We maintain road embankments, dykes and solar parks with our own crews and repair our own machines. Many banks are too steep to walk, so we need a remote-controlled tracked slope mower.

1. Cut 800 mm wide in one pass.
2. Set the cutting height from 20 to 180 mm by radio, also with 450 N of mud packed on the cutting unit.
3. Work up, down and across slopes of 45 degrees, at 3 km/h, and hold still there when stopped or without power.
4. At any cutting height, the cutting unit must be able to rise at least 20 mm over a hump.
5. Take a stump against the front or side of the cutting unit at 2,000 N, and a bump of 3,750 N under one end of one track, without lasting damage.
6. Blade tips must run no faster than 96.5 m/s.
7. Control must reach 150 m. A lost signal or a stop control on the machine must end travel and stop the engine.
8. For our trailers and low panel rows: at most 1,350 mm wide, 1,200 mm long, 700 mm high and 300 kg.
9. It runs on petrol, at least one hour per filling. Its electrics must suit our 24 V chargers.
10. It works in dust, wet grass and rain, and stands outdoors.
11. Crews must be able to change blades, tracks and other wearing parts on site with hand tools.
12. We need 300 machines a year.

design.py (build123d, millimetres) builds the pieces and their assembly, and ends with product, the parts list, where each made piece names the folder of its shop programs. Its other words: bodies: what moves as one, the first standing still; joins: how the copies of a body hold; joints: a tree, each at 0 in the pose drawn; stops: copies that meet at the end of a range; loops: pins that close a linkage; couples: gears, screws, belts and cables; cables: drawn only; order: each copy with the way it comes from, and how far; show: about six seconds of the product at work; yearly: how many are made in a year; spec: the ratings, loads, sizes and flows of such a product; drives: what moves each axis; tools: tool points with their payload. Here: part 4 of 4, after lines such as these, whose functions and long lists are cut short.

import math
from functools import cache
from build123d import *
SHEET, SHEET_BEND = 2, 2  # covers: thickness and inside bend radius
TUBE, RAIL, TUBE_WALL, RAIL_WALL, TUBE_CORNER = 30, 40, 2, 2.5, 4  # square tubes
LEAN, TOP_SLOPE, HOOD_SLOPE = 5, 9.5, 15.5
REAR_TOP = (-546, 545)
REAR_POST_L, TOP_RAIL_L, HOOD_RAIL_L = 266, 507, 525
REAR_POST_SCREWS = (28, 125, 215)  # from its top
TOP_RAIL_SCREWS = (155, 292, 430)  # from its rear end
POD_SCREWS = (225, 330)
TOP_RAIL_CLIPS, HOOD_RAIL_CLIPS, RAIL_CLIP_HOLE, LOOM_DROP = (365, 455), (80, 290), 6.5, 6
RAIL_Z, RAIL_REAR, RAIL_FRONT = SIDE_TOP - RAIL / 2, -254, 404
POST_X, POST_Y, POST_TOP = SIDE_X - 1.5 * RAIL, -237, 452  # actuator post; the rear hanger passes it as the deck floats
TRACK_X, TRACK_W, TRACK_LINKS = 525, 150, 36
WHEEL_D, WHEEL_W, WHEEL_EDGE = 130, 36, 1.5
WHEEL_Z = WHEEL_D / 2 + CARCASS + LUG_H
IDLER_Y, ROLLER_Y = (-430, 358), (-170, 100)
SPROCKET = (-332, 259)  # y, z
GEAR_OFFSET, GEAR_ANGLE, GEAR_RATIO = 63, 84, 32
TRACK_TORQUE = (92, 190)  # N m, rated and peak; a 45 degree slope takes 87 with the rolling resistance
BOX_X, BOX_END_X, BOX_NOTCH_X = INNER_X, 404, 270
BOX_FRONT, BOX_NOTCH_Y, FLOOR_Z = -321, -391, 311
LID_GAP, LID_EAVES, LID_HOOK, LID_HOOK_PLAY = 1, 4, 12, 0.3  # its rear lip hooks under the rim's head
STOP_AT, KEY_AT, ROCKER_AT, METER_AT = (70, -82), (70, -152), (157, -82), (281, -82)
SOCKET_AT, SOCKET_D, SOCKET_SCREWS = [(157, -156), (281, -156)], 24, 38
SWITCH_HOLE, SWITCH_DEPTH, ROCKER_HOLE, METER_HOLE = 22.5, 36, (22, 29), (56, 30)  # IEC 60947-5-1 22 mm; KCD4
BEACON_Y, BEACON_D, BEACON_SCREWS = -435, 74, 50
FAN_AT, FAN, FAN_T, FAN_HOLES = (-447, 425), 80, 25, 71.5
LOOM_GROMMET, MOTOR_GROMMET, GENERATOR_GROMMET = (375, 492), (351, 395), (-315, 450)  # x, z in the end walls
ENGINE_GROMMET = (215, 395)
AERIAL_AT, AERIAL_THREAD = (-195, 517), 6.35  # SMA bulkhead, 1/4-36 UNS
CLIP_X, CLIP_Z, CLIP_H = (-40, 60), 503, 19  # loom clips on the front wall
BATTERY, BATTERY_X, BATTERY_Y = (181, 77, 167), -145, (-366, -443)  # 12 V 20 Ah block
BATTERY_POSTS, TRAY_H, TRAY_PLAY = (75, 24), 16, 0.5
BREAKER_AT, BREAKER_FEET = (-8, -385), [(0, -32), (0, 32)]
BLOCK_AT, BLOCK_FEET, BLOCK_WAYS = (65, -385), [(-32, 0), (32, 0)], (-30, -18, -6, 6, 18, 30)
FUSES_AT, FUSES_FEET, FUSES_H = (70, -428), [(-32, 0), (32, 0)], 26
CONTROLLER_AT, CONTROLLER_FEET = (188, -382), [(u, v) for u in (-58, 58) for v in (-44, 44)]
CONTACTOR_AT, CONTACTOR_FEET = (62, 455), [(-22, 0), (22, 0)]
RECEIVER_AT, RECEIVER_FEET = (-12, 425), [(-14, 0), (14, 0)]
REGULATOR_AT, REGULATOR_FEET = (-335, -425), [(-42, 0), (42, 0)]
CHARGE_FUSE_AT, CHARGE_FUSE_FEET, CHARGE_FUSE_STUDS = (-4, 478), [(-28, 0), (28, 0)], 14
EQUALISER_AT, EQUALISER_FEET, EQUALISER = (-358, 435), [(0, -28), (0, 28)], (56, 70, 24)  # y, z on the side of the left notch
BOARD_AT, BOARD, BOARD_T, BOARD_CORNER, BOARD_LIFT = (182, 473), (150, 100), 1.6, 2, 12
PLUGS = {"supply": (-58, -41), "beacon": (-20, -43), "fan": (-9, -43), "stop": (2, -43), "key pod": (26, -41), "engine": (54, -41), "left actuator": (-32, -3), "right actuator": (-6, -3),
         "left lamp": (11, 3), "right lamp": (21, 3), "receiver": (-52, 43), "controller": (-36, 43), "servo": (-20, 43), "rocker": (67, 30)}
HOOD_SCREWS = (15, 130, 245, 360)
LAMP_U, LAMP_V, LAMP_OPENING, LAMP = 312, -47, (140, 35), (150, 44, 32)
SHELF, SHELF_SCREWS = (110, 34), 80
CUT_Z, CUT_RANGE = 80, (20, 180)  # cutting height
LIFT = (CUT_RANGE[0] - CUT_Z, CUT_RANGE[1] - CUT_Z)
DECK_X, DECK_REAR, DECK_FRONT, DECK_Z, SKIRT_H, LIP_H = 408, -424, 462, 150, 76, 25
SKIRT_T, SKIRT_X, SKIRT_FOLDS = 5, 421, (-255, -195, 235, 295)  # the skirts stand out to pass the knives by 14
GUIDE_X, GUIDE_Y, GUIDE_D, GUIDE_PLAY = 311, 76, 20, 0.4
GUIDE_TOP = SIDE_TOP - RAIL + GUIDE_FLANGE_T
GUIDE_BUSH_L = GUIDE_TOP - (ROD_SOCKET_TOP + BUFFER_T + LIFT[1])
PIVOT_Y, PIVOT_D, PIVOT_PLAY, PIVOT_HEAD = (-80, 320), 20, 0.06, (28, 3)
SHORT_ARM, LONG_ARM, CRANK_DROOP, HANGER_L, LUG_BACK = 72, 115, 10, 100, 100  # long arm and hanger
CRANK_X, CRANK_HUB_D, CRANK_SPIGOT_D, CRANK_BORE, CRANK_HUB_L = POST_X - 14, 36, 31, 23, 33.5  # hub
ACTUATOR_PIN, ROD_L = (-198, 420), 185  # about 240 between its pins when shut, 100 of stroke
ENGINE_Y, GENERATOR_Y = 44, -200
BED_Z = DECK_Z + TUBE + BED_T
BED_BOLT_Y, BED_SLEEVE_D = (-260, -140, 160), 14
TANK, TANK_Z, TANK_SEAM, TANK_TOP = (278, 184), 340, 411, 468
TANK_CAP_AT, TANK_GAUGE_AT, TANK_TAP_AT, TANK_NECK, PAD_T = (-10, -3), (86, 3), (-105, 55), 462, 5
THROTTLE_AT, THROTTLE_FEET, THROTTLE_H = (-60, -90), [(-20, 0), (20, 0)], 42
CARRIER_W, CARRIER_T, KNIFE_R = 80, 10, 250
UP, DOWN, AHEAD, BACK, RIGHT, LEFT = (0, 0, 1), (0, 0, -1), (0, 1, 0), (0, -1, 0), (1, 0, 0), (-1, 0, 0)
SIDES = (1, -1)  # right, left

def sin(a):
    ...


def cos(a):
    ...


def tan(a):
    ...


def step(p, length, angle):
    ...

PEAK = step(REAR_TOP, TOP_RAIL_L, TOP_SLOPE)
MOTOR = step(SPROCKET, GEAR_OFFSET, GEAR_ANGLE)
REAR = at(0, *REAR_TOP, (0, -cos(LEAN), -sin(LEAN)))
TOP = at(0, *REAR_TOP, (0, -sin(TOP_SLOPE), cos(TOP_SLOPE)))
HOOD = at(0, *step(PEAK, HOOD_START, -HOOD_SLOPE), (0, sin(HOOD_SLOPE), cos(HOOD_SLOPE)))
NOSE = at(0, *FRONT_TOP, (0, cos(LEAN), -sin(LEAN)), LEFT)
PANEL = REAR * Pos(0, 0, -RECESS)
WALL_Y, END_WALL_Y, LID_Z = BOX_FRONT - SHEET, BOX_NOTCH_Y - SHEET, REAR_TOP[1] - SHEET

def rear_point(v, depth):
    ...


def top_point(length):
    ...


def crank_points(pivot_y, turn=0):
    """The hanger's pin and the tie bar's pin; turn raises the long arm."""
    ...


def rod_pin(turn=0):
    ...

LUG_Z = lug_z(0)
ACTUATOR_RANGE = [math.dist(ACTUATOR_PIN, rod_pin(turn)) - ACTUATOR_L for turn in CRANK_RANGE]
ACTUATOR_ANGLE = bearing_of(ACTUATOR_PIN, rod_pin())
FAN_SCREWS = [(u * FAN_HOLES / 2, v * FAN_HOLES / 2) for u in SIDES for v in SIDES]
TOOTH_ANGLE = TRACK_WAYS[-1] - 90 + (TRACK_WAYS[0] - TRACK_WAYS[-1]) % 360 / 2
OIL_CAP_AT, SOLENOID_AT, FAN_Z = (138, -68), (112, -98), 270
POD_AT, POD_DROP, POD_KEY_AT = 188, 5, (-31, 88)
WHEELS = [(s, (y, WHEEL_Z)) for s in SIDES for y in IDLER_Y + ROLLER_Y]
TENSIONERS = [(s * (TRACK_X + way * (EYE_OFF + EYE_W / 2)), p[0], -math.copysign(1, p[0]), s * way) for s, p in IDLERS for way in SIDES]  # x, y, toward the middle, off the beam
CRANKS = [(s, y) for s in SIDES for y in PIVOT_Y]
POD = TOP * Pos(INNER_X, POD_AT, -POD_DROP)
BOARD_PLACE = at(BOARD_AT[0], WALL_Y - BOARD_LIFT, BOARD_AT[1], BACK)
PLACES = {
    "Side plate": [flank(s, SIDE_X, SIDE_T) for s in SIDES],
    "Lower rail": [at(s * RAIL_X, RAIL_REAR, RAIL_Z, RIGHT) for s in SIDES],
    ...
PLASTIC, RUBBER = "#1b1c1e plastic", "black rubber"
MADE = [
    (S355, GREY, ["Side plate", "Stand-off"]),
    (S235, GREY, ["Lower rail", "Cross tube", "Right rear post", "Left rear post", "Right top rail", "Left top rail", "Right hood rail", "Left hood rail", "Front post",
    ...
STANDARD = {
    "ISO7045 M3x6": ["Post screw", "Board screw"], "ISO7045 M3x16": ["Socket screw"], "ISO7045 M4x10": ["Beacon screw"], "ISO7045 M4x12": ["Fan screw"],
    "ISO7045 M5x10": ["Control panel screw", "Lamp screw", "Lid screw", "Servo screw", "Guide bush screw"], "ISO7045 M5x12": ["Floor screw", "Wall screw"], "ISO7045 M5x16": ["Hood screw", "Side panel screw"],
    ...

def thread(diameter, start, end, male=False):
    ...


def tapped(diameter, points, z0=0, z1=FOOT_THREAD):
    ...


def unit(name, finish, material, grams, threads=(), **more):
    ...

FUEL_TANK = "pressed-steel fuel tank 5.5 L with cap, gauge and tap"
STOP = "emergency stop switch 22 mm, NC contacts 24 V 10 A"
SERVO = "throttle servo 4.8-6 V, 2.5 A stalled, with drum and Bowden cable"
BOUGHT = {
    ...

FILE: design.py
    "Servo horn": unit(SERVO, "aluminium", "aluminium", 6),
    "Tank": unit(FUEL_TANK, "#dc2c2e paint", "steel", 1500),
    "Tank cap": unit(FUEL_TANK, "#2a2829 plastic", "PA6", 60),
    "Tank gauge": unit(FUEL_TANK, PLASTIC, "PA6", 40),
    "Tank pad": unit("rubber washer 6.6x20x5", RUBBER, "rubber NBR", 2),
    "Battery": unit("sealed lead-acid battery 12 V 20 Ah", "#25706e plastic", "ABS", 6200),
    "Breaker": unit("two-pole DC circuit breaker 125 A", "white plastic", "PA6", 280, tapped(5, BREAKER_FEET)),
    "Terminal block": unit("two-pole distribution block 150 A", "white plastic", "PC", 180, tapped(5, BLOCK_FEET)),
    "Controller": unit("two-channel brushless motor controller 24 V, 2 x 50 A, 100 A peak, with brake and relay outputs", "black anodised aluminium", "aluminium", 800, tapped(5, CONTROLLER_FEET)),
    "Contactor": unit("DC contactor 200 A, 24 V coil", PLASTIC, "PA6", 250, tapped(5, CONTACTOR_FEET)),
    "Receiver": unit("radio receiver 2.4 GHz, 8 channels, failsafe", PLASTIC, "ABS", 20, tapped(5, RECEIVER_FEET)),
    "Regulator": unit("rectifier-regulator 28 V 90 A", "aluminium", "aluminium", 700, tapped(5, REGULATOR_FEET)),
    "Charge fuse": unit("bolt-down fuse 100 A 32 V in its holder", PLASTIC, "PA6", 70, tapped(5, CHARGE_FUSE_FEET)),
    "Equaliser": unit("battery equaliser 2 x 12 V, 5 A, with fused leads", PLASTIC, "ABS", 150, tapped(5, EQUALISER_FEET)),
    "Fuse box": unit("blade fuse box 32 V, five ways on two feeds, with negative bar", PLASTIC, "PA6", 90, tapped(5, FUSES_FEET)),
    "Aerial": unit("stub aerial 2.4 GHz on an SMA bulkhead", PLASTIC, "brass", 6, [thread(AERIAL_THREAD, (0, 0, -8), (0, 0, 0), True)]),
    "Aerial nut": unit("SMA nut 1/4-36", "nickel", "brass", 0.5, tapped(AERIAL_THREAD, [(0, 0)], 0, 2)),
    "Loom clip": unit("cable holder M5", PLASTIC, "PA6", 4, tapped(5, [(0, 0)])),
    "Board post": unit("hexagon spacer M3x12", "brass", "brass", 2, tapped(3, [(0, 0)], 0, BOARD_LIFT)),
    "Fan": unit("fan 80x80x25 24 V 2 W", PLASTIC, "PBT", 80, tapped(4, FAN_SCREWS, 0, FAN_T)),
    "Fan filter": unit("filter guard 80x80 with foam mat", PLASTIC, "PA6", 16),
    "Grommet": unit("grommet 22x28x2", RUBBER, "rubber", 3),
    "Beacon base": unit("LED beacon 24 V 2 W with base gasket", PLASTIC, "ABS", 50, tapped(4, [(u * BEACON_SCREWS / 2, 0) for u in SIDES])),
    "Beacon lens": unit("LED beacon 24 V 2 W with base gasket", "#f58a12 plastic", "PC", 30),
    "Stop button": unit(STOP, "#d42a30 plastic", "PA6", 20),
    "Stop ring": unit("yellow backing disc 60 mm", "#ecd91f plastic", "ABS", 3),
    "Stop switch": unit(STOP, PLASTIC, "PA6", 30, [thread(22, (0, 0, -16), (0, 0, 1), True)]),
    "Switch nut": unit("panel nut M22x1", "nickel", "brass", 6, tapped(22, [(0, 0)], 0, 3)),
    "Key switch": unit("key switch 22 mm 24 V 10 A", "chrome", "zinc", 60, [thread(22, (0, 0, -16), (0, 0, 0), True)]),
    "Switch key": unit("key switch 22 mm 24 V 10 A", PLASTIC, "PA6", 8),
    "Rocker switch": unit("rocker switch KCD4 24 V 16 A", PLASTIC, "PA6", 14),
    "Rocker": unit("rocker switch KCD4 24 V 16 A", "#e0302c plastic", "PC", 2),
    "Meter": unit("battery meter 24 V", "#5d5f5c plastic", "ABS", 25),
    "Socket": unit("charging socket with flap 24 V 10 A", PLASTIC, "PA6", 25),
    "Key pod": unit("engine key box 12 V with circuit protector", PLASTIC, "PP", 380, [thread(6, (0, v - POD_AT, POD_DROP - TUBE / 2), (-16, v - POD_AT, POD_DROP - TUBE / 2)) for v in POD_SCREWS]),
    "Pod lock": unit("engine key box 12 V with circuit protector", "chrome", "zinc", 15),
    "Pod key": unit("engine key box 12 V with circuit protector", PLASTIC, "PA6", 8),
    "Headlamp": unit("LED lamp bar 24 V 18 W", "black anodised aluminium", "aluminium", 260, [thread(5, (u * SHELF_SCREWS / 2, -LAMP[1] / 2, -LAMP[2] / 2), (u * SHELF_SCREWS / 2, 10 - LAMP[1] / 2, -LAMP[2] / 2)) for u in SIDES]),
    "Headlamp lens": unit("LED lamp bar 24 V 18 W", "chrome", "PC", 20),
}


def copies(*pieces, where=lambda p: True):
    return [f"{piece}-{k + 1}" for piece in pieces for k, place in enumerate(PLACES[piece]) if where(place.position)]


def on(side):
    return lambda p: p.X * side > 0


def near(side, y):
    return lambda p: p.X * side > 0 and abs(p.Y - y) < 60


def one(piece, side):
    return f"{piece}-{SIDES.index(side) + 1}"


def hand(side):
    return "right" if side > 0 else "left"


def sided(piece, side):
    return f"{hand(side).capitalize()} {piece}-1"


def wheel_name(side, y):
    return f"{hand(side)} {'front' if y > 0 else 'rear'} {'idler' if y in IDLER_Y else 'roller'}"


def corner(side, y):
    return f"{hand(side)} {'front' if y > 0 else 'rear'}"


def axis_of(place):
    return [round(v, 4) + 0.0 for v in place.z_axis.direction]


def put(names, way, travel):
    return {"put": [names] if isinstance(names, str) else names, "from": list(way), "travel": travel}


def lead(names, *moves):
    return {"put": [names] if isinstance(names, str) else names, "path": [list(move) for move in moves]}


def fit(*pieces, travel=30, where=lambda p: True):
    """Steps that bring each piece in along its own axis."""
    steps = []
    for piece in pieces:
        ways = {}
        for k, place in enumerate(PLACES[piece]):
            if where(place.position):
                ways.setdefault(tuple(axis_of(place)), []).append(f"{piece}-{k + 1}")
        steps += [put(names, way, travel) for way, names in ways.items()]
    return steps


def group(name, steps, way, travel):
    return [{"group": name, "steps": steps}, put("@" + name, way, travel)]


def first(*names):
    return {"put": list(names)}


def hinge(name, parent, moves, point, axis=LEFT, **more):
    return {"name": name, "type": "hinge", "on": parent, "moves": moves, "at": list(point), "axis": list(axis), **more}


def pin(a, b, point):
    return {"between": [a, b], "at": list(point), "axis": list(RIGHT)}


ENGINE_PIECES = ("Engine", "Shroud", "Fan ring", "Fan grille", "Oil cap", "Air cleaner", "Silencer", "Silencer guard")
LOW = lambda p: p.Z < RAIL_Z - 60
bodies = {
    "frame": [],
    "deck": copies("Deck pan", "Right skirt", "Left skirt", "Deck rib", "Deck stringer", "Clinch nut", "Belt cover", "Belt cover screw", "Bed sleeve", "Buffer",
                   "Bed rail", "Bed end", "Deck lug", "Rod socket", "Guide rod", "Guide rod pin", "Stop washer", "Stop screw", "Flap strip", "Front flap strip", "Flap washer", "Flap bolt", "Flap nut",
                   "Engine plate", "Jack lug", "Jack screw", "Bed bolt", "Bed nut", *ENGINE_PIECES, "Engine bolt", "Generator", "Generator washer", "Generator bolt", "Belt", "Throttle servo", "Servo screw",
                   "Tank stand", "Tank pad", "Tank", "Tank cap", "Tank gauge", "Tank washer", "Tank bolt", "Tank nut") + copies("Link bush", "Link washer", "Link bolt", where=LOW),
    "cutter": copies("Crankshaft", "Crankshaft key", "Engine pulley", "Cutter hub", "Blade carrier", "Carrier lock washer", "Carrier screw", "Cutter washer", "Cutter bolt", "Knife bush", "Knife bolt", "Knife nut"),
    "generator rotor": copies("Generator rotor", "Generator key", "Generator pulley", "Pulley washer", "Pulley screw"),
    "servo horn": copies("Servo horn"),
}
joints = [
    {"name": "deck lift", "type": "slide", "on": "frame", "moves": "deck", "at": [GUIDE_X, GUIDE_Y, GUIDE_TOP - GUIDE_BUSH_L / 2], "axis": list(UP), "range": list(LIFT),
     "holds_by": ["Actuator-1", "Actuator rod-1"]},
    hinge("cutter", "deck", "cutter", (0, ENGINE_Y, BED_Z), DOWN),
    hinge("generator", "deck", "generator rotor", (0, GENERATOR_Y, BED_Z), DOWN),
    hinge("throttle", "deck", "servo horn", (*THROTTLE_AT, BED_Z + THROTTLE_H), UP, range=[-75, 75]),
]
couples = [{"follows": "generator", "drive": "cutter", "between": ["Generator pulley-1", "Engine pulley-1"], "belt": "Belt-1"}]
drives = [{"joint": "cutter", "by": ["Engine-1", "Crankshaft-1"], "rated": 31, "peak": 31, "speed": 2275 * 6},  # governed for 96 m/s at the knife tips
          {"joint": "throttle", "by": ["Throttle servo-1", "Servo horn-1"], "rated": 0.6, "peak": 1.8, "speed": 300}]
loops, joins = [], []

for s in SIDES:
    side = hand(s)
    bodies[f"{side} sprocket"] = copies("Gearbox output", "Sprocket key", "Sprocket hub", "Sprocket", "Sprocket lock washer", "Sprocket screw", "Hub washer", "Hub lock washer", "Hub bolt", where=on(s))
    bodies[f"{side} rotor"] = [one("Motor rotor", s)]
    bodies[f"{side} tie bar"] = [one("Tie bar", s)]
    bodies[f"{side} actuator"] = [one("Actuator", s)]
    bodies[f"{side} rod"] = copies("Actuator rod", "Rod bolt", "Rod nut", where=on(s))
    bodies[f"{side} knife"] = [one("Knife", s)]
    joints += [hinge(f"{side} track", "frame", f"{side} sprocket", (s * TRACK_X, *SPROCKET)), hinge(f"{side} motor", "frame", f"{side} rotor", (s * POST_X, *MOTOR)),
               hinge(f"{side} knife", "cutter", f"{side} knife", (s * KNIFE_R, ENGINE_Y, CUT_Z), DOWN)]
    couples.append({"follows": f"{side} motor", "drive": f"{side} track", "ratio": GEAR_RATIO, "between": [one("Motor rotor", s), one("Gearbox output", s)], "unit": True})
    drives += [{"joint": f"{side} track", "by": [one("Motor stator", s), one("Motor rotor", s)], "rated": TRACK_TORQUE[0], "peak": TRACK_TORQUE[1], "speed": 3000 * 6 / GEAR_RATIO, "brake": True},
               {"joint": f"{side} lift", "by": [one("Actuator", s), one("Actuator rod", s)], "rated": 2500, "peak": 3000, "speed": 6, "brake": True}]
    for y in IDLER_Y + ROLLER_Y:
        name = wheel_name(s, y)
        bodies[name] = copies("Wheel", "Bearing outer ring", "Circlip", where=near(s, y))
        joints.append(hinge(name, "frame", name, (s * TRACK_X, y, WHEEL_Z)))
        couples.append({"follows": name, "drive": f"{side} track", "between": [bodies[name][0], one("Sprocket", s)], "belt": one("Track", s)})
        joins += [[ring, bodies[name][0], "press"] for ring in copies("Bearing outer ring", where=near(s, y))]
    for y in PIVOT_Y:
        name, tip = corner(s, y), crank_points(y)[0]
        pins = lambda p: p.X * s > 0 and -LONG_ARM < p.Y - y < 1 and not LOW(p)
        bodies[f"{name} crank"] = copies("Crank", "Crank hub", "Crank bush", "Link bush", "Link washer", "Link bolt", where=pins)
        bodies[f"{name} hanger"] = copies("Hanger", where=near(s, y - LUG_BACK))
        joints += [hinge(f"{name} crank", "frame", f"{name} crank", (s * CRANK_X, y, RAIL_Z)), hinge(f"{name} hanger", f"{name} crank", f"{name} hanger", (s * (CRANK_X - 6), *tip))]
        loops.append(pin(f"{name} hanger", "deck", (s * (CRANK_X - 6), y - LUG_BACK, LUG_Z)))
        crank, hub, *bushes = copies("Crank", "Crank hub", "Crank bush", where=near(s, y))
        pivot, split_pin = copies("Pivot pin", "Split pin", where=near(s, y))
        joins += [[hub, crank, "weld"], *[[bush, hub, "press"] for bush in bushes], [pivot, one("Side plate", s), "press"]]
        joins.append([split_pin, pivot, "stake"])  # its legs are bent over after fitting
    joints += [hinge(f"{side} tie bar", f"{side} rear crank", f"{side} tie bar", (s * POST_X, *crank_points(PIVOT_Y[0])[1])),
               hinge(f"{side} actuator", "frame", f"{side} actuator", (s * POST_X, *ACTUATOR_PIN)),
               {"name": f"{side} lift", "type": "slide", "on": f"{side} actuator", "moves": f"{side} rod", "at": [s * POST_X, *step(ACTUATOR_PIN, 200, ACTUATOR_ANGLE)],
                "axis": [0, cos(ACTUATOR_ANGLE), sin(ACTUATOR_ANGLE)], "range": [round(v, 1) for v in ACTUATOR_RANGE]}]
    loops += [pin(f"{side} tie bar", f"{side} front crank", (s * POST_X, *crank_points(PIVOT_Y[1])[1])), pin(f"{side} rod", f"{side} tie bar", (s * POST_X, *rod_pin()))]

    # MIG welds of the frame
    plate, rail, beam, post = (one(piece, s) for piece in ("Side plate", "Lower rail", "Track beam", "Actuator post"))
    seams = [(rail, plate), ("Cross tube-1", plate), ("Cross tube-1", rail), ("Cross tube-2", plate), (one("Guide plate", s), rail), (post, rail), (one("Post cap", s), post),
             *[(ear, post) for ear in copies("Post ear", where=on(s))], *[(web, other) for web in copies("Stand-off", where=on(s)) for other in (plate, beam)],
             *[(lug, beam) for lug in copies("Tension lug", where=on(s))], (sided("rear post", s), plate), (sided("top rail", s), sided("rear post", s)),
             (sided("hood rail", s), sided("top rail", s)), (one("Front post", s), sided("hood rail", s)), (one("Front post", s), "Cross tube-1"),
             *[(tube, other) for tube in copies("Rim tube", "Rim head") for other in (sided("rear post", s), one("Rim upright", s))], (one("Box end", s), "Box floor-1"), (one("Box end", s), "Box wall-1"),
             (one("Box end", s), one("Rim upright", s)), (one("Lamp shelf", s), "Nose-1"), (one("Crossbeam end", s), "Crossbeam-1")]
    joins += [[a, b, "weld"] for a, b in seams]
    joins += [[copy, rib, "weld"] for copy in (one("Deck stringer", s), sided("skirt", s)) for rib in copies("Deck rib")]
    joins += [[one("Rod socket", s), one("Deck stringer", s), "weld"], [one("Guide rod pin", s), one("Rod socket", s), "press"]]
    joins += [[ring, one("Guide rod", s), "press"] for ring in copies("Buffer", where=on(s))]
    tubes = ["rear post"] * len(REAR_POST_SCREWS) + ["top rail"] * len(TOP_RAIL_SCREWS) + ["hood rail"] * len(HOOD_SCREWS)
    joins += [[insert, sided(tube, s), "crimp"] for insert, tube in zip(copies("Rivet nut", where=on(s)), tubes)]
    tubes = ["top rail"] * len(TOP_RAIL_CLIPS) + ["hood rail"] * len(HOOD_RAIL_CLIPS)
    joins += [[clip, sided(tube, s), "snap"] for clip, tube in zip(copies("Rail clip", where=on(s)), tubes)]

joins += [[a, b, "weld"] for a, b in [("Box floor-1", "Cross tube-2"), ("Box floor-1", "Rim tube-1"), ("Box wall-1", "Box floor-1"), ("Battery tray-1", "Box floor-1"),
                                       ("Nose-1", "Hood-1"), ("Chin plate-1", "Nose-1"), ("Jack lug-1", "Engine plate-1")]]
joins += [[tab, ("Rim tube-1", "Rim head-1")[k % 2], "weld"] for k, tab in enumerate(copies("Panel tab"))]
joins += [[copy, "Deck pan-1", "weld"] for copy in copies("Right skirt", "Left skirt", "Deck rib", "Deck stringer", "Bed rail", "Bed end", "Deck lug", "Rod socket")]
joins += [[copy, "Deck pan-1", "press"] for copy in copies("Clinch nut")] + [[copy, "Box wall-1", "press"] for copy in copies("Lid nut")] + [["Lid seal-1", "Box lid-1", "glue"]]
joins += [["Rocker switch-1", "Control panel-1", "snap"], ["Meter-1", "Control panel-1", "snap"]]

INTO_BOX = axis_of(REAR)
order = [first("Side plate-1"), put("Lower rail-1", LEFT, 60), put("Cross tube-1", AHEAD, 60), put("Cross tube-2", DOWN, 250), put("Lower rail-2", UP, 60), put("Side plate-2", LEFT, 60),
         put(copies("Guide plate"), DOWN, 220), put(copies("Actuator post"), UP, 60), put(copies("Post cap"), UP, 30), put(copies("Post ear"), AHEAD, 40)]
for s in SIDES:
    out = (s, 0, 0)
    lugs = [put(copies("Tension lug", where=lambda p: p.X * s > 0 and (p.X * s - TRACK_X) * way > 0), (s * way, 0, 0), 30) for way in SIDES]
    order += group(f"{hand(s)} track beam", [first(one("Track beam", s)), *lugs, put(copies("Stand-off", where=on(s)), UP, 70)], out, 60)
    order += group(f"{hand(s)} side frame", [first(sided("top rail", s)), put(sided("rear post", s), out, 40), put(sided("hood rail", s), out, 40), put(one("Front post", s), out, 40)], out, 60)
order += group("rim", [first("Rim tube-1"), put(copies("Rim upright"), INTO_BOX, 40), put("Rim head-1", INTO_BOX, 40), put(copies("Panel tab"), INTO_BOX, 40)], INTO_BOX, 60)
order += [lead("Box floor-1", (0, 5, 0), (0, 0, 400)), put("Battery tray-1", UP, 300), lead(copies("Box end"), (0, 10, 0), (0, 0, 300)), *group("box wall", [first("Box wall-1"), *fit("Lid nut")], UP, 330)]
order += [put(copies("Guide bush"), UP, 40), *fit("Guide bush screw", "Rivet nut", "Rail clip", travel=20)]

for s, (y, z) in WHEELS:
    here, out = near(s, y), (s, 0, 0)
    inner, outer = copies("Bearing inner ring", where=here), copies("Bearing outer ring", where=here)
    steps = [first(*copies("Wheel", where=here)), *[put([a, b], out, 45) for a, b in zip(inner, outer)], *fit("Circlip", "Axle", "Axle spacer", travel=70, where=here)]
    order += group(wheel_name(s, y), steps, DOWN, 120)
for way in SIDES:
    end = lambda p: p.Y * way > 0
    for k, copy in enumerate(copies("Eye bolt")):
        if TENSIONERS[k][2] == -way:
            order += group(f"tensioner {k + 1}", [first(copy), put(f"Tension nut-{k + 1}", (0, -way, 0), 50)], (0, way, 0), 140)
order += fit("Tension locknut") + [put(copies("Beam washer", "Eye spacer", "Eye washer"), DOWN, 60)] + fit("Idler bolt", "Roller bolt", travel=150)
for s in SIDES:
    order += [lead(copies("Axle nut", where=on(s)), (-s * 26, 0, 0), (0, 0, -90)), put(copies("Gearbox", "Gearbox output", "Motor stator", "Motor rotor", "Motor brake", where=on(s)), (s, 0, 0), 300)]
order += fit("Gearbox screw", "Gearbox nut") + [put(copies("Sprocket key"), (0, cos(TOOTH_ANGLE), sin(TOOTH_ANGLE)), 20)]
order += fit("Sprocket hub", "Sprocket", "Sprocket lock washer", "Sprocket screw", "Hub washer", "Hub lock washer", "Hub bolt", travel=45)

# The electrics go into the open box from above.
order += [put(copies("Grommet"), AHEAD, 20), put(copies("Regulator", "Breaker", "Terminal block", "Controller", "Fuse box"), UP, 260), *fit("Floor screw"),
          lead("Fan-1", (-20, 0, 0), (0, 0, 200)), *fit("Fan filter", "Fan screw", "Filter nut", "Aerial", "Aerial nut"),
          lead(copies("Contactor", "Receiver", "Charge fuse"), (0, -20, 0), (0, 0, 160)), lead("Equaliser-1", (20, 0, 0), (0, 0, 160)),
          {"group": "board", "steps": [first("Relay board-1"), put(copies("Board post"), AHEAD, 20), *fit("Board screw")]}, lead("@board", (0, -20, 0), (0, 0, 150)), *fit("Post screw", "Loom clip", "Wall screw"),
          lead("Battery-1", (0, 0, 20), (0, -10, 0), (0, 0, 240)), put("Battery-2", UP, 260), put("Battery clamp-1", UP, 80), put(copies("Clamp rod"), DOWN, 200), *fit("Clamp nut", travel=50)]

cutter_bed = [first("Engine plate-1"), put("Jack lug-1", UP, 30), put(copies(*ENGINE_PIECES, "Crankshaft"), UP, 100), *fit("Engine bolt"), put(copies("Generator", "Generator rotor"), UP, 40),
              *fit("Generator washer", "Generator bolt"), put(copies("Throttle servo", "Servo horn"), UP, 30), *fit("Servo screw"), put(copies("Crankshaft key", "Generator key"), RIGHT, 12),
              put(copies("Engine pulley", "Generator pulley"), DOWN, 90), *fit("Pulley washer", "Pulley screw"),
              {"put": ["Belt-1"], "in_place": "wound"},  # endless: it goes over the pulleys with the generator slid forward
              *fit("Jack screw", travel=50)]
rotor = [first("Blade carrier-1"), put(copies("Knife"), DOWN, 30), put(copies("Knife bush"), DOWN, 30), *fit("Knife bolt", "Knife nut", travel=45)]
deck = [first("Deck pan-1"), put(copies("Deck rib"), DOWN, 100), put(copies("Deck stringer"), DOWN, 100), *[put(sided("skirt", s), (s, 0, 0), 40) for s in SIDES],
        put(copies("Bed rail", "Deck lug", "Rod socket"), UP, 70), put(copies("Bed end"), UP, 40),
        *fit("Clinch nut", "Bed sleeve", travel=40), *fit("Guide rod", "Guide rod pin", travel=70), *fit("Buffer", travel=210, where=LOW),
        *group("power unit", cutter_bed, UP, 120), put(copies("Tank stand"), UP, 60), *fit("Bed bolt", travel=70),
        *fit("Bed nut", travel=330, where=lambda p: p.Y < 0), *[lead(copies("Bed nut", where=near(s, BED_BOLT_Y[2])), (0, 0, 18), (s * 130, 0, 0), (0, 0, 300)) for s in SIDES],
        put("Cutter hub-1", DOWN, 110), put("Belt cover-1", DOWN, 100), *fit("Belt cover screw"), *group("rotor", rotor, DOWN, 80), *fit("Carrier lock washer", "Carrier screw", "Cutter washer", "Cutter bolt", travel=60),
        *fit("Tank pad"), put(copies("Tank", "Tank cap", "Tank gauge"), UP, 120), *fit("Tank washer", "Tank bolt", "Tank nut"),
        *fit("Front flap strip", "Flap strip", "Flap washer", "Flap bolt"), *fit("Flap nut", travel=15)]
order += group("deck", deck, DOWN, 450) + fit("Buffer", where=lambda p: not LOW(p)) + fit("Stop washer", "Stop screw")
for s, y in CRANKS:
    crank, hub, *bushes = copies("Crank", "Crank hub", "Crank bush", where=near(s, y))
    order += group(f"{corner(s, y)} crank", [first(crank), put(hub, (s, 0, 0), 20), *fit("Crank bush", where=near(s, y))], UP, 100)
for s in SIDES:
    order += [put(copies("Pivot pin", where=on(s)), (s, 0, 0), 100)]
order += fit("Pivot washer", "Split pin")
for s in SIDES:
    order += [put(copies("Link bush", where=lambda p: 0 < p.X * s <= CRANK_X + 1), (-s, 0, 0), 20), put(copies("Hanger", where=on(s)), (-s, 0, 0), 20),
              put(copies("Link bush", where=lambda p: p.X * s > CRANK_X + 1), (s, 0, 0), 20), put(one("Tie bar", s), (s, 0, 0), 20)]
order += fit("Link washer", "Link bolt", travel=22)
order += [put(copies("Actuator", "Actuator rod", where=on(s)), UP, 60) for s in SIDES] + fit("Actuator bolt", "Rod bolt", travel=42) + fit("Actuator nut", "Rod nut", travel=20)

order += [put(copies("Key pod", "Pod lock", "Pod key"), LEFT, 40), *fit("Pod screw", travel=45)]
order += group("crossbeam", [first("Crossbeam-1"), put(copies("Crossbeam end"), [-v for v in axis_of(TOP)], 40)], axis_of(TOP), 60)
order += [put(copies("Crossbeam shim"), [-v for v in axis_of(TOP)], 25), *fit("Crossbeam screw", travel=45)]
hood = [first("Nose-1"), put(copies("Lamp shelf", "Chin plate"), BACK, 70), put("Hood-1", axis_of(HOOD), 50),
        *[put(copies("Headlamp", "Headlamp lens", where=on(s)), [-v for v in axis_of(NOSE)], 60) for s in SIDES], *fit("Lamp screw")]
order += group("hood", hood, (0, sin(LEAN + 5), cos(LEAN + 5)), 200) + [put(copies("Hood shim"), [-v for v in axis_of(HOOD)], 25), *fit("Hood screw")]
panel = [first("Control panel-1"), *fit("Stop ring"), put(copies("Stop button", "Stop switch"), INTO_BOX, 60), put(copies("Key switch", "Switch key"), INTO_BOX, 60),
         *fit("Switch nut", travel=50),
         put(copies("Rocker switch", "Rocker"), INTO_BOX, 40), *fit("Meter", "Socket", "Socket screw", "Socket nut", travel=40)]
order += group("control panel", panel, INTO_BOX, 90) + fit("Control panel screw")
lid = [first("Box lid-1"), put("Lid seal-1", DOWN, 40), put(copies("Beacon base", "Beacon lens"), UP, 30), *fit("Beacon screw")]

# The lid is hooked under the rim's head and swung down.
order += [{"group": "lid", "steps": lid}, {**lead("@lid", [(LID_HOOK + 2) * v for v in INTO_BOX], (0, 0, 100)), "turn": {"at": [0, *rear_point(-SHEET, LID_HOOK)], "axis": list(RIGHT), "angle": 5.5}}, *fit("Lid screw", travel=12)]
order += [lead(one("Side panel", s), (s * 7.5, 0, 0), (0, 0, 360)) for s in SIDES] + fit("Side panel screw", "Side plate screw", travel=12)
order += [{"put": copies("Track"), "in_place": "wound"}]  # endless: they are levered on over the slackened idlers

# ---------------------------------------------------------------- cables


def cable(diameter, colour, *corners, start="frame", end="frame", riders=0):
    """A cable bent round its corners. Up to corner number riders it is tied to the body start."""
    corners = [Vector(c) for c in corners]
    ways = [(b - a).normalized() for a, b in zip(corners, corners[1:])]
    points = [(start, corners[0], ways[0])]
    for k in range(1, len(ways)):
        lead_in = 3.6 * diameter * tan(ways[k - 1].get_angle(ways[k]) / 2)
        body = start if k <= riders else "frame"
        points += [(body, corners[k] - ways[k - 1] * lead_in, ways[k - 1]), (body, corners[k] + ways[k] * lead_in, ways[k])]
    points.append((end, corners[-1], ways[-1]))
    return {"d": diameter, "finish": f"{colour} plastic", "through": [[body, [round(v, 1) for v in p], [round(v, 3) for v in way]] for body, p, way in points]}


def out_of(point, way, length):
    """A terminal, and the corner that far out of it."""
    return [tuple(point), tuple(Vector(point) + Vector(way) * length)]


def into(point, way, length):
    return out_of(point, way, length)[::-1]


def plug(name):
    return tuple((BOARD_PLACE * Pos(*PLUGS[name], BOARD_T + 7)).position)


def behind(p, depth, du=0):
    return tuple((PANEL * Pos(p[0] + du, p[1], -depth)).position)


def battery_post(k, pole):
    return tuple((PLACES["Battery"][k] * Pos(pole * BATTERY_POSTS[0], BATTERY_POSTS[1], BATTERY[2] + 7)).position)


def breaker(pole, end):
    return (BREAKER_AT[0] - 9 * pole, BREAKER_AT[1] + 33 * end, FLOOR_Z + 50)


def bus(pole, way):
    return (BLOCK_AT[0] + BLOCK_WAYS[way], BLOCK_AT[1] + 12 * pole, FLOOR_Z + 31)


def fuses(u, row):
    return (FUSES_AT[0] + u, FUSES_AT[1] + 12 * row, FLOOR_Z + FUSES_H)


def controller(u, v, z):
    return (CONTROLLER_AT[0] + u, CONTROLLER_AT[1] + v, FLOOR_Z + z)


def contactor(u, v, depth):
    return (CONTACTOR_AT[0] + u, WALL_Y - depth, CONTACTOR_AT[1] + v)


def regulator(u, v):
    return (REGULATOR_AT[0] + u, REGULATOR_AT[1] + v, FLOOR_Z + 32)


def charge_fuse(end):
    return (CHARGE_FUSE_AT[0] + end * CHARGE_FUSE_STUDS, WALL_Y - 22, CHARGE_FUSE_AT[1])


def equaliser(v):
    return (SHEET + EQUALISER[2] / 2 - BOX_NOTCH_X, EQUALISER_AT[0] + v, EQUALISER_AT[1] + EQUALISER[1] / 2)


def through(grommet, side, offset, *ys):
    """Corners on the line through a grommet."""
    return [(side * (grommet[0] + offset[0]), y, grommet[1] + offset[1]) for y in ys]


def under_rail(side, x, length):
    return (side * x, *step(top_point(length), TUBE / 2 + LOOM_DROP, TOP_SLOPE - 90))


def engine(x, y, z):
    return (x, ENGINE_Y + y, BED_Z + z)


PLUS, MINUS, LINE, LOAD = 1, -1, -1, 1
INWARD = [-v for v in INTO_BOX]
CLIP_Y, NOTCH_CLIP_X = WALL_Y - CLIP_H, BOX_NOTCH_X - SHEET - CLIP_H

# Rails
#   24 V traction, 100 A, 200 A peak: two 12 V batteries in series > 125 A two-pole breaker > contactor > distribution block > controller, in 16 mm2.
#     The generator charges the batteries' own posts through the regulator, 28 V 90 A, and a 100 A fuse; so the breaker cuts both sources.
#     Downhill the motors feed the batteries. The controller slows them as the voltage rises, and the spring brakes close if it trips.
#   Fuse box, fed in 16 mm2 from the contactor's battery side: 3 A > key switch > stop button > contactor coil and the coils of all the board's relays; 15 A to each charging socket, 10 A.
#     The stop button or the key drops them all: the controller and the board go dead, the spring brakes close, K3 cuts the starter, and K4 earths the magneto.
#   Fuse box, fed in 16 mm2 from the block: 15 A to the relay board, 8 A, which has a 10 A fuse of its own; 1 A to the meter. These and the sockets return to its negative bar.
#   5 V, 1 A: the board's converter for processor, receiver and the actuators' potentiometers.  5 V, 3 A: a second one for the throttle servo alone.
#   12 V starter, 100 A for seconds: the lower battery > starter solenoid, and back from the crankcase through the block and the breaker's negative pole.
#     The equaliser puts that charge back. The engine's loom takes its 12 V from the solenoid, through its own 7.5 A fuse.
# Loads
#   Track motors, 42 A, 100 A peak: one controller channel each, 3 x 10 mm2; Hall sensors and brake (1 A) in a second cable beside it.
#   Lift actuators, 2.5 A each: a bridge each on the board, limited to 3.2 A. The processor reads both potentiometers, slows the one that leads, and stops both at 2 mm of difference.
#     Their limit switches are inside.  Headlamps, 0.75 A each: K1, by radio or rocker.  Fan, which blows in through its filter, and beacon: the board's 24 V.
#   Key pod, five wires: OFF joins magneto and earth, RUN gives 12 V to K2, START gives it to K3.  Starter solenoid, 3 A: the pod or K2 (radio), and always through K3.  Magneto: K4 or the pod.
#   Receiver: the board's processor, which passes speed and steering on to the controller, and drives the throttle servo. Its aerial stands outside the steel box.
# A sheathed cable of two cores or more is drawn as one, without its plug or lugs
cables = [
    cable(8, "black", battery_post(0, MINUS), (-220, -372, 495), (-220, -436, 495), battery_post(1, PLUS)),
    cable(8, "red", battery_post(0, PLUS), *into(breaker(PLUS, LINE), UP, 140)),
    cable(8, "black", battery_post(1, MINUS), *into(breaker(MINUS, LINE), UP, 126)),
    cable(8, "red", *out_of(breaker(PLUS, LOAD), UP, 94), contactor(-16, 0, 56)),
    cable(8, "black", *out_of(breaker(MINUS, LOAD), UP, 42), *into(bus(MINUS, 1), UP, 61)),
    cable(8, "red", *out_of(contactor(11, -5, 57), DOWN, 40), *into(bus(PLUS, 3), UP, 25)),
    cable(8, "red", *out_of(bus(PLUS, 5), UP, 50), *into(controller(-28, -40, 47), UP, 34)),
    cable(8, "black", *out_of(bus(MINUS, 4), UP, 48), *into(controller(-42, -40, 47), UP, 32)),
    cable(8, "red", *out_of(regulator(43, 15), UP, 177), (charge_fuse(1)[0], -410, 520), charge_fuse(1)),
    cable(8, "red", *out_of(battery_post(0, PLUS), RIGHT, 26), charge_fuse(-1)),
    cable(8, "black", *out_of(regulator(43, -21), UP, 177), (-120, -446, 520), battery_post(1, MINUS)),
    cable(3, "white", *out_of(equaliser(16), UP, 17), battery_post(0, MINUS)),
    cable(3, "red", *out_of(equaliser(2), UP, 17), (-110, -356, 487), battery_post(0, PLUS)),
    cable(3, "black", *out_of(equaliser(-4), UP, 18), (-190, -375, 490), battery_post(1, MINUS)),
    cable(14, "black", *out_of((-66, GENERATOR_Y, 250), LEFT, 165), (-300, -130, 330), *through(GENERATOR_GROMMET, 1, (0, 0), -235, -445), regulator(20, -18), start="deck", riders=1),
    cable(14, "black", *out_of(controller(52, -38, 27), RIGHT, 24), *through(MOTOR_GROMMET, 1, (0, -3), -465, -333)),
    cable(14, "black", controller(-38, -52, 27), (150, -492, 352), *through(MOTOR_GROMMET, -1, (0, -3), -492, -333)),
    cable(6, "grey", *out_of(controller(52, -25, 35), RIGHT, 24), *through(MOTOR_GROMMET, 1, (0, 7.5), -450, -332)),
    cable(6, "grey", controller(-20, -52, 35), (168, -478, 364), (20, -492, 372), *through(MOTOR_GROMMET, -1, (0, 7.5), -492, -332)),
    cable(8, "red", *out_of(engine(SOLENOID_AT[0] + 17, SOLENOID_AT[1], 125), RIGHT, 72), (205, -215, 240), *through(ENGINE_GROMMET, 1, (-5, 3), -270, -400),
          (120, -458, 505), (-150, -458, 505), battery_post(1, PLUS), start="deck", riders=1),
    cable(8, "black", *out_of(engine(151, -22, 80), RIGHT, 68), (222, -215, 232), *through(ENGINE_GROMMET, 1, (5, 3), -270, -372), *into(bus(MINUS, 5), UP, 70), start="deck", riders=1),
    cable(6, "black", *out_of(engine(SOLENOID_AT[0] + 17, SOLENOID_AT[1], 105), RIGHT, 62), (195, -215, 230), *through(ENGINE_GROMMET, 1, (-3, -6), -275, -385),
          *into(plug("engine"), BACK, 41), start="deck", riders=1),
    cable(4, "black", *out_of((THROTTLE_AT[0] + 14, THROTTLE_AT[1], BED_Z + 25), RIGHT, 235), (235, -215, 215), *through(ENGINE_GROMMET, 1, (4, -6), -280, -410),
          *into(plug("servo"), BACK, 66), start="deck", riders=1),
    cable(8, "red", *out_of(contactor(-11, 0, 60), BACK, 33), fuses(-19, 1)),
    cable(8, "red", *out_of(bus(PLUS, 0), UP, 64), *into(fuses(13, 1), UP, 69)),
    cable(8, "black", *out_of(bus(MINUS, 0), UP, 36), *into(fuses(8, -1), UP, 41)),
    cable(4, "red", *out_of(fuses(-30, -1), UP, 62), *into(behind(KEY_AT, SWITCH_DEPTH, -5), INWARD, 25)),
    cable(4, "red", *out_of(behind(KEY_AT, SWITCH_DEPTH, 5), INWARD, 22), *into(behind(STOP_AT, SWITCH_DEPTH, 5), INWARD, 22)),
    cable(4, "red", *out_of(behind(STOP_AT, SWITCH_DEPTH, -5), INWARD, 40), *into(contactor(0, 14, 52), BACK, 25)),
    cable(4, "black", *out_of(contactor(0, -14, 52), BACK, 22), bus(MINUS, 2)),
    cable(4, "grey", *out_of(contactor(8, 14, 52), BACK, 30), *into(plug("stop"), BACK, 55)),
    cable(7, "black", *out_of(fuses(32, 1), UP, 98), *into(plug("supply"), BACK, 50)),
    cable(5, "black", *out_of(behind(ROCKER_AT, 24), INWARD, 30), *into(plug("rocker"), BACK, 70)),
    cable(5, "black", *out_of(behind(METER_AT, 18), INWARD, 55), (150, -440, 440), *into(fuses(-12, -1), UP, 90)),
    cable(6, "black", *out_of(behind(SOCKET_AT[0], 28), INWARD, 30), *into(fuses(32, -1), UP, 55)),
    cable(6, "black", *out_of(behind(SOCKET_AT[1], 28), INWARD, 35), *into(fuses(17, -1), UP, 75)),
    cable(5, "black", *out_of((RECEIVER_AT[0] + 14, WALL_Y - 16, RECEIVER_AT[1] + 6), BACK, 62), *into(plug("receiver"), BACK, 56)),
    cable(2.5, "black", *out_of((AERIAL_AT[0], BOX_FRONT - 8, AERIAL_AT[1]), BACK, 12), (-46, -338, 515), *into((RECEIVER_AT[0] - 23, WALL_Y - 8, RECEIVER_AT[1]), LEFT, 11)),
    cable(5, "grey", *out_of(controller(0, -40, 47), UP, 166), *into(plug("controller"), BACK, 30)),
    cable(4, "black", (0, BEACON_Y, REAR_TOP[1]), (0, BEACON_Y, 480), (120, -425, 460), *into(plug("beacon"), BACK, 45)),
    cable(4, "black", *out_of((BOX_END_X - FAN_T, FAN_AT[0] + 25, FAN_AT[1] + 36), LEFT, 60), *into(plug("fan"), BACK, 75)),
    *[cable(3, colour, *out_of((POD * Pos(u, 0, -45)).position, BACK, 14), *through(LOOM_GROMMET, 1, (du, dv), -372, -430), *into(plug("key pod"), BACK, 80 + du))
      for colour, u, du, dv in (("yellow", -8, 7, 3), ("red", -15, 4, 6), ("white", -22, 0, 6), ("black", -29, -4, 6), ("green", -35, -7, 3))],
    cable(9, "black", *out_of((TANK_TAP_AT[0], GENERATOR_Y + TANK_TAP_AT[1], TANK_Z - 22), DOWN, 45), (-190, 0, 290), *into(engine(-138, 35, 135), LEFT, 52), start="deck", end="deck", riders=9),  # fuel hose
    cable(4, "black", *out_of((THROTTLE_AT[0] - 14, THROTTLE_AT[1] + 7, BED_Z + THROTTLE_H + 3.5), LEFT, 55), (-135, 240, 240), *into(engine(-131, 235, 100), DOWN, 40), start="deck", end="deck", riders=9),  # the throttle wire's sheath
]
for s in SIDES:
    lamp, motor_end = PLACES["Headlamp"][SIDES.index(s)], PLACES["Actuator"][SIDES.index(s)] * Pos(50, 27, -s * 19)
    for name, d, way, x in (("actuator", 6, -1, 418), ("lamp", 5, 1, 430)):
        inside = out_of(plug(f"{hand(s)} {name}"), BACK, 75 if s > 0 else 48)
        if s < 0:
            inside += [(95, CLIP_Y, CLIP_Z + 3 * way), (-NOTCH_CLIP_X, CLIP_Y, CLIP_Z + 3 * way), (-NOTCH_CLIP_X, -428, CLIP_Z + 3 * way)]
        rise = [(s * x, -300, 500), under_rail(s, x, 330)] if s > 0 else [under_rail(s, x, 215)]  # on the right it passes under the key pod
        loom = [*inside, *through(LOOM_GROMMET, s, (4 * way, -3), -428, -345 if s > 0 else -368), *rise, under_rail(s, x, TOP_RAIL_L - 10)]
        if name == "actuator":
            cables.append(cable(d, "black", *loom, (s * 365, -35, 545), (s * 340, -85, 470), *into(motor_end.position, AHEAD, 25), end=f"{hand(s)} actuator"))
        else:
            cables.append(cable(d, "black", *loom, (s * x, *step(step(PEAK, 340, -HOOD_SLOPE), TUBE + LOOM_DROP, -HOOD_SLOPE - 90)), *into((lamp * Pos(0, 0, -LAMP[2])).position, BACK, 50)))

product = {
    "name": "Remote-controlled tracked mower, 800 mm",
    "yearly": 300,
    "pieces": {
        **{piece: {"folder": piece.lower().replace(" ", "_").replace("-", ""), "material": material, "finish": finish} for material, finish, pieces in MADE for piece in pieces},
        **{piece: {"bought": name} for name, pieces in STANDARD.items() for piece in pieces},
        **BOUGHT,
    },
    "bodies": bodies,
    "joins": joins,
    "joints": joints,
    "loops": loops,
    "couples": couples,
    "drives": drives,
    "stops": [{"joint": "deck lift", "at": LIFT[0], "between": ["Buffer-3", "Guide bush-1"]}, {"joint": "deck lift", "at": LIFT[1], "between": ["Buffer-1", "Guide bush-1"]}],
    "tools": [{"on": "Blade carrier-1", "at": [0, ENGINE_Y, CUT_Z], "payload_kg": 0}],
    "cables": cables,
    "order": order,
    "show": [
        {"move": {"deck lift": 90}, "seconds": 1.5},
        {"move": {"deck lift": -40, "throttle": 60, "cutter": 720}, "seconds": 1.5},
        {"light": True, "move": {"cutter": 2880, "right track": 540, "left track": 540}, "seconds": 2.5, "steady": True},
        {"move": {"cutter": 3600, "right track": 720, "left track": 360}, "seconds": 1, "steady": True},
    ],
    # Work: the actuators lift the deck together, with 450 N of mud on it; each is rated for the whole load.
    # Loads: a stump against the deck's middle, corner and side at full traction, a 3 g bump on a beam and on one idler, a knife's pull, a stalled track.
    "spec": {"grams": 245000, "size": [1200, 1060, 630], "volts": 24,
             "work": [{"drive": "right lift", "by": "motor", "out": "deck lift", "travel": LIFT[1] - LIFT[0], "newtons": 450, "rated": 2500}],
             "loads": [{"on": "Deck pan-1", "newtons": 2000, "way": list(BACK), "at": [0, DECK_FRONT, DECK_Z]},
                       {"on": "Right skirt-1", "newtons": 2000, "way": list(BACK), "at": [DECK_X - SKIRT_T / 2, DECK_FRONT, DECK_Z - SKIRT_H / 2]},
                       {"on": "Right skirt-1", "newtons": 2000, "way": list(LEFT), "at": [SKIRT_X, ENGINE_Y, CUT_Z]},
                       {"on": "Track beam-1", "newtons": 3750, "way": list(UP)}, {"on": "Wheel-2", "newtons": 3750, "way": list(UP), "at": [TRACK_X, IDLER_Y[1], WHEEL_Z - WHEEL_D / 2]},
                       {"on": "Knife-1", "newtons": 6200, "way": list(RIGHT)}, {"joint": "right track", "newton_metres": TRACK_TORQUE[1]}]},
}
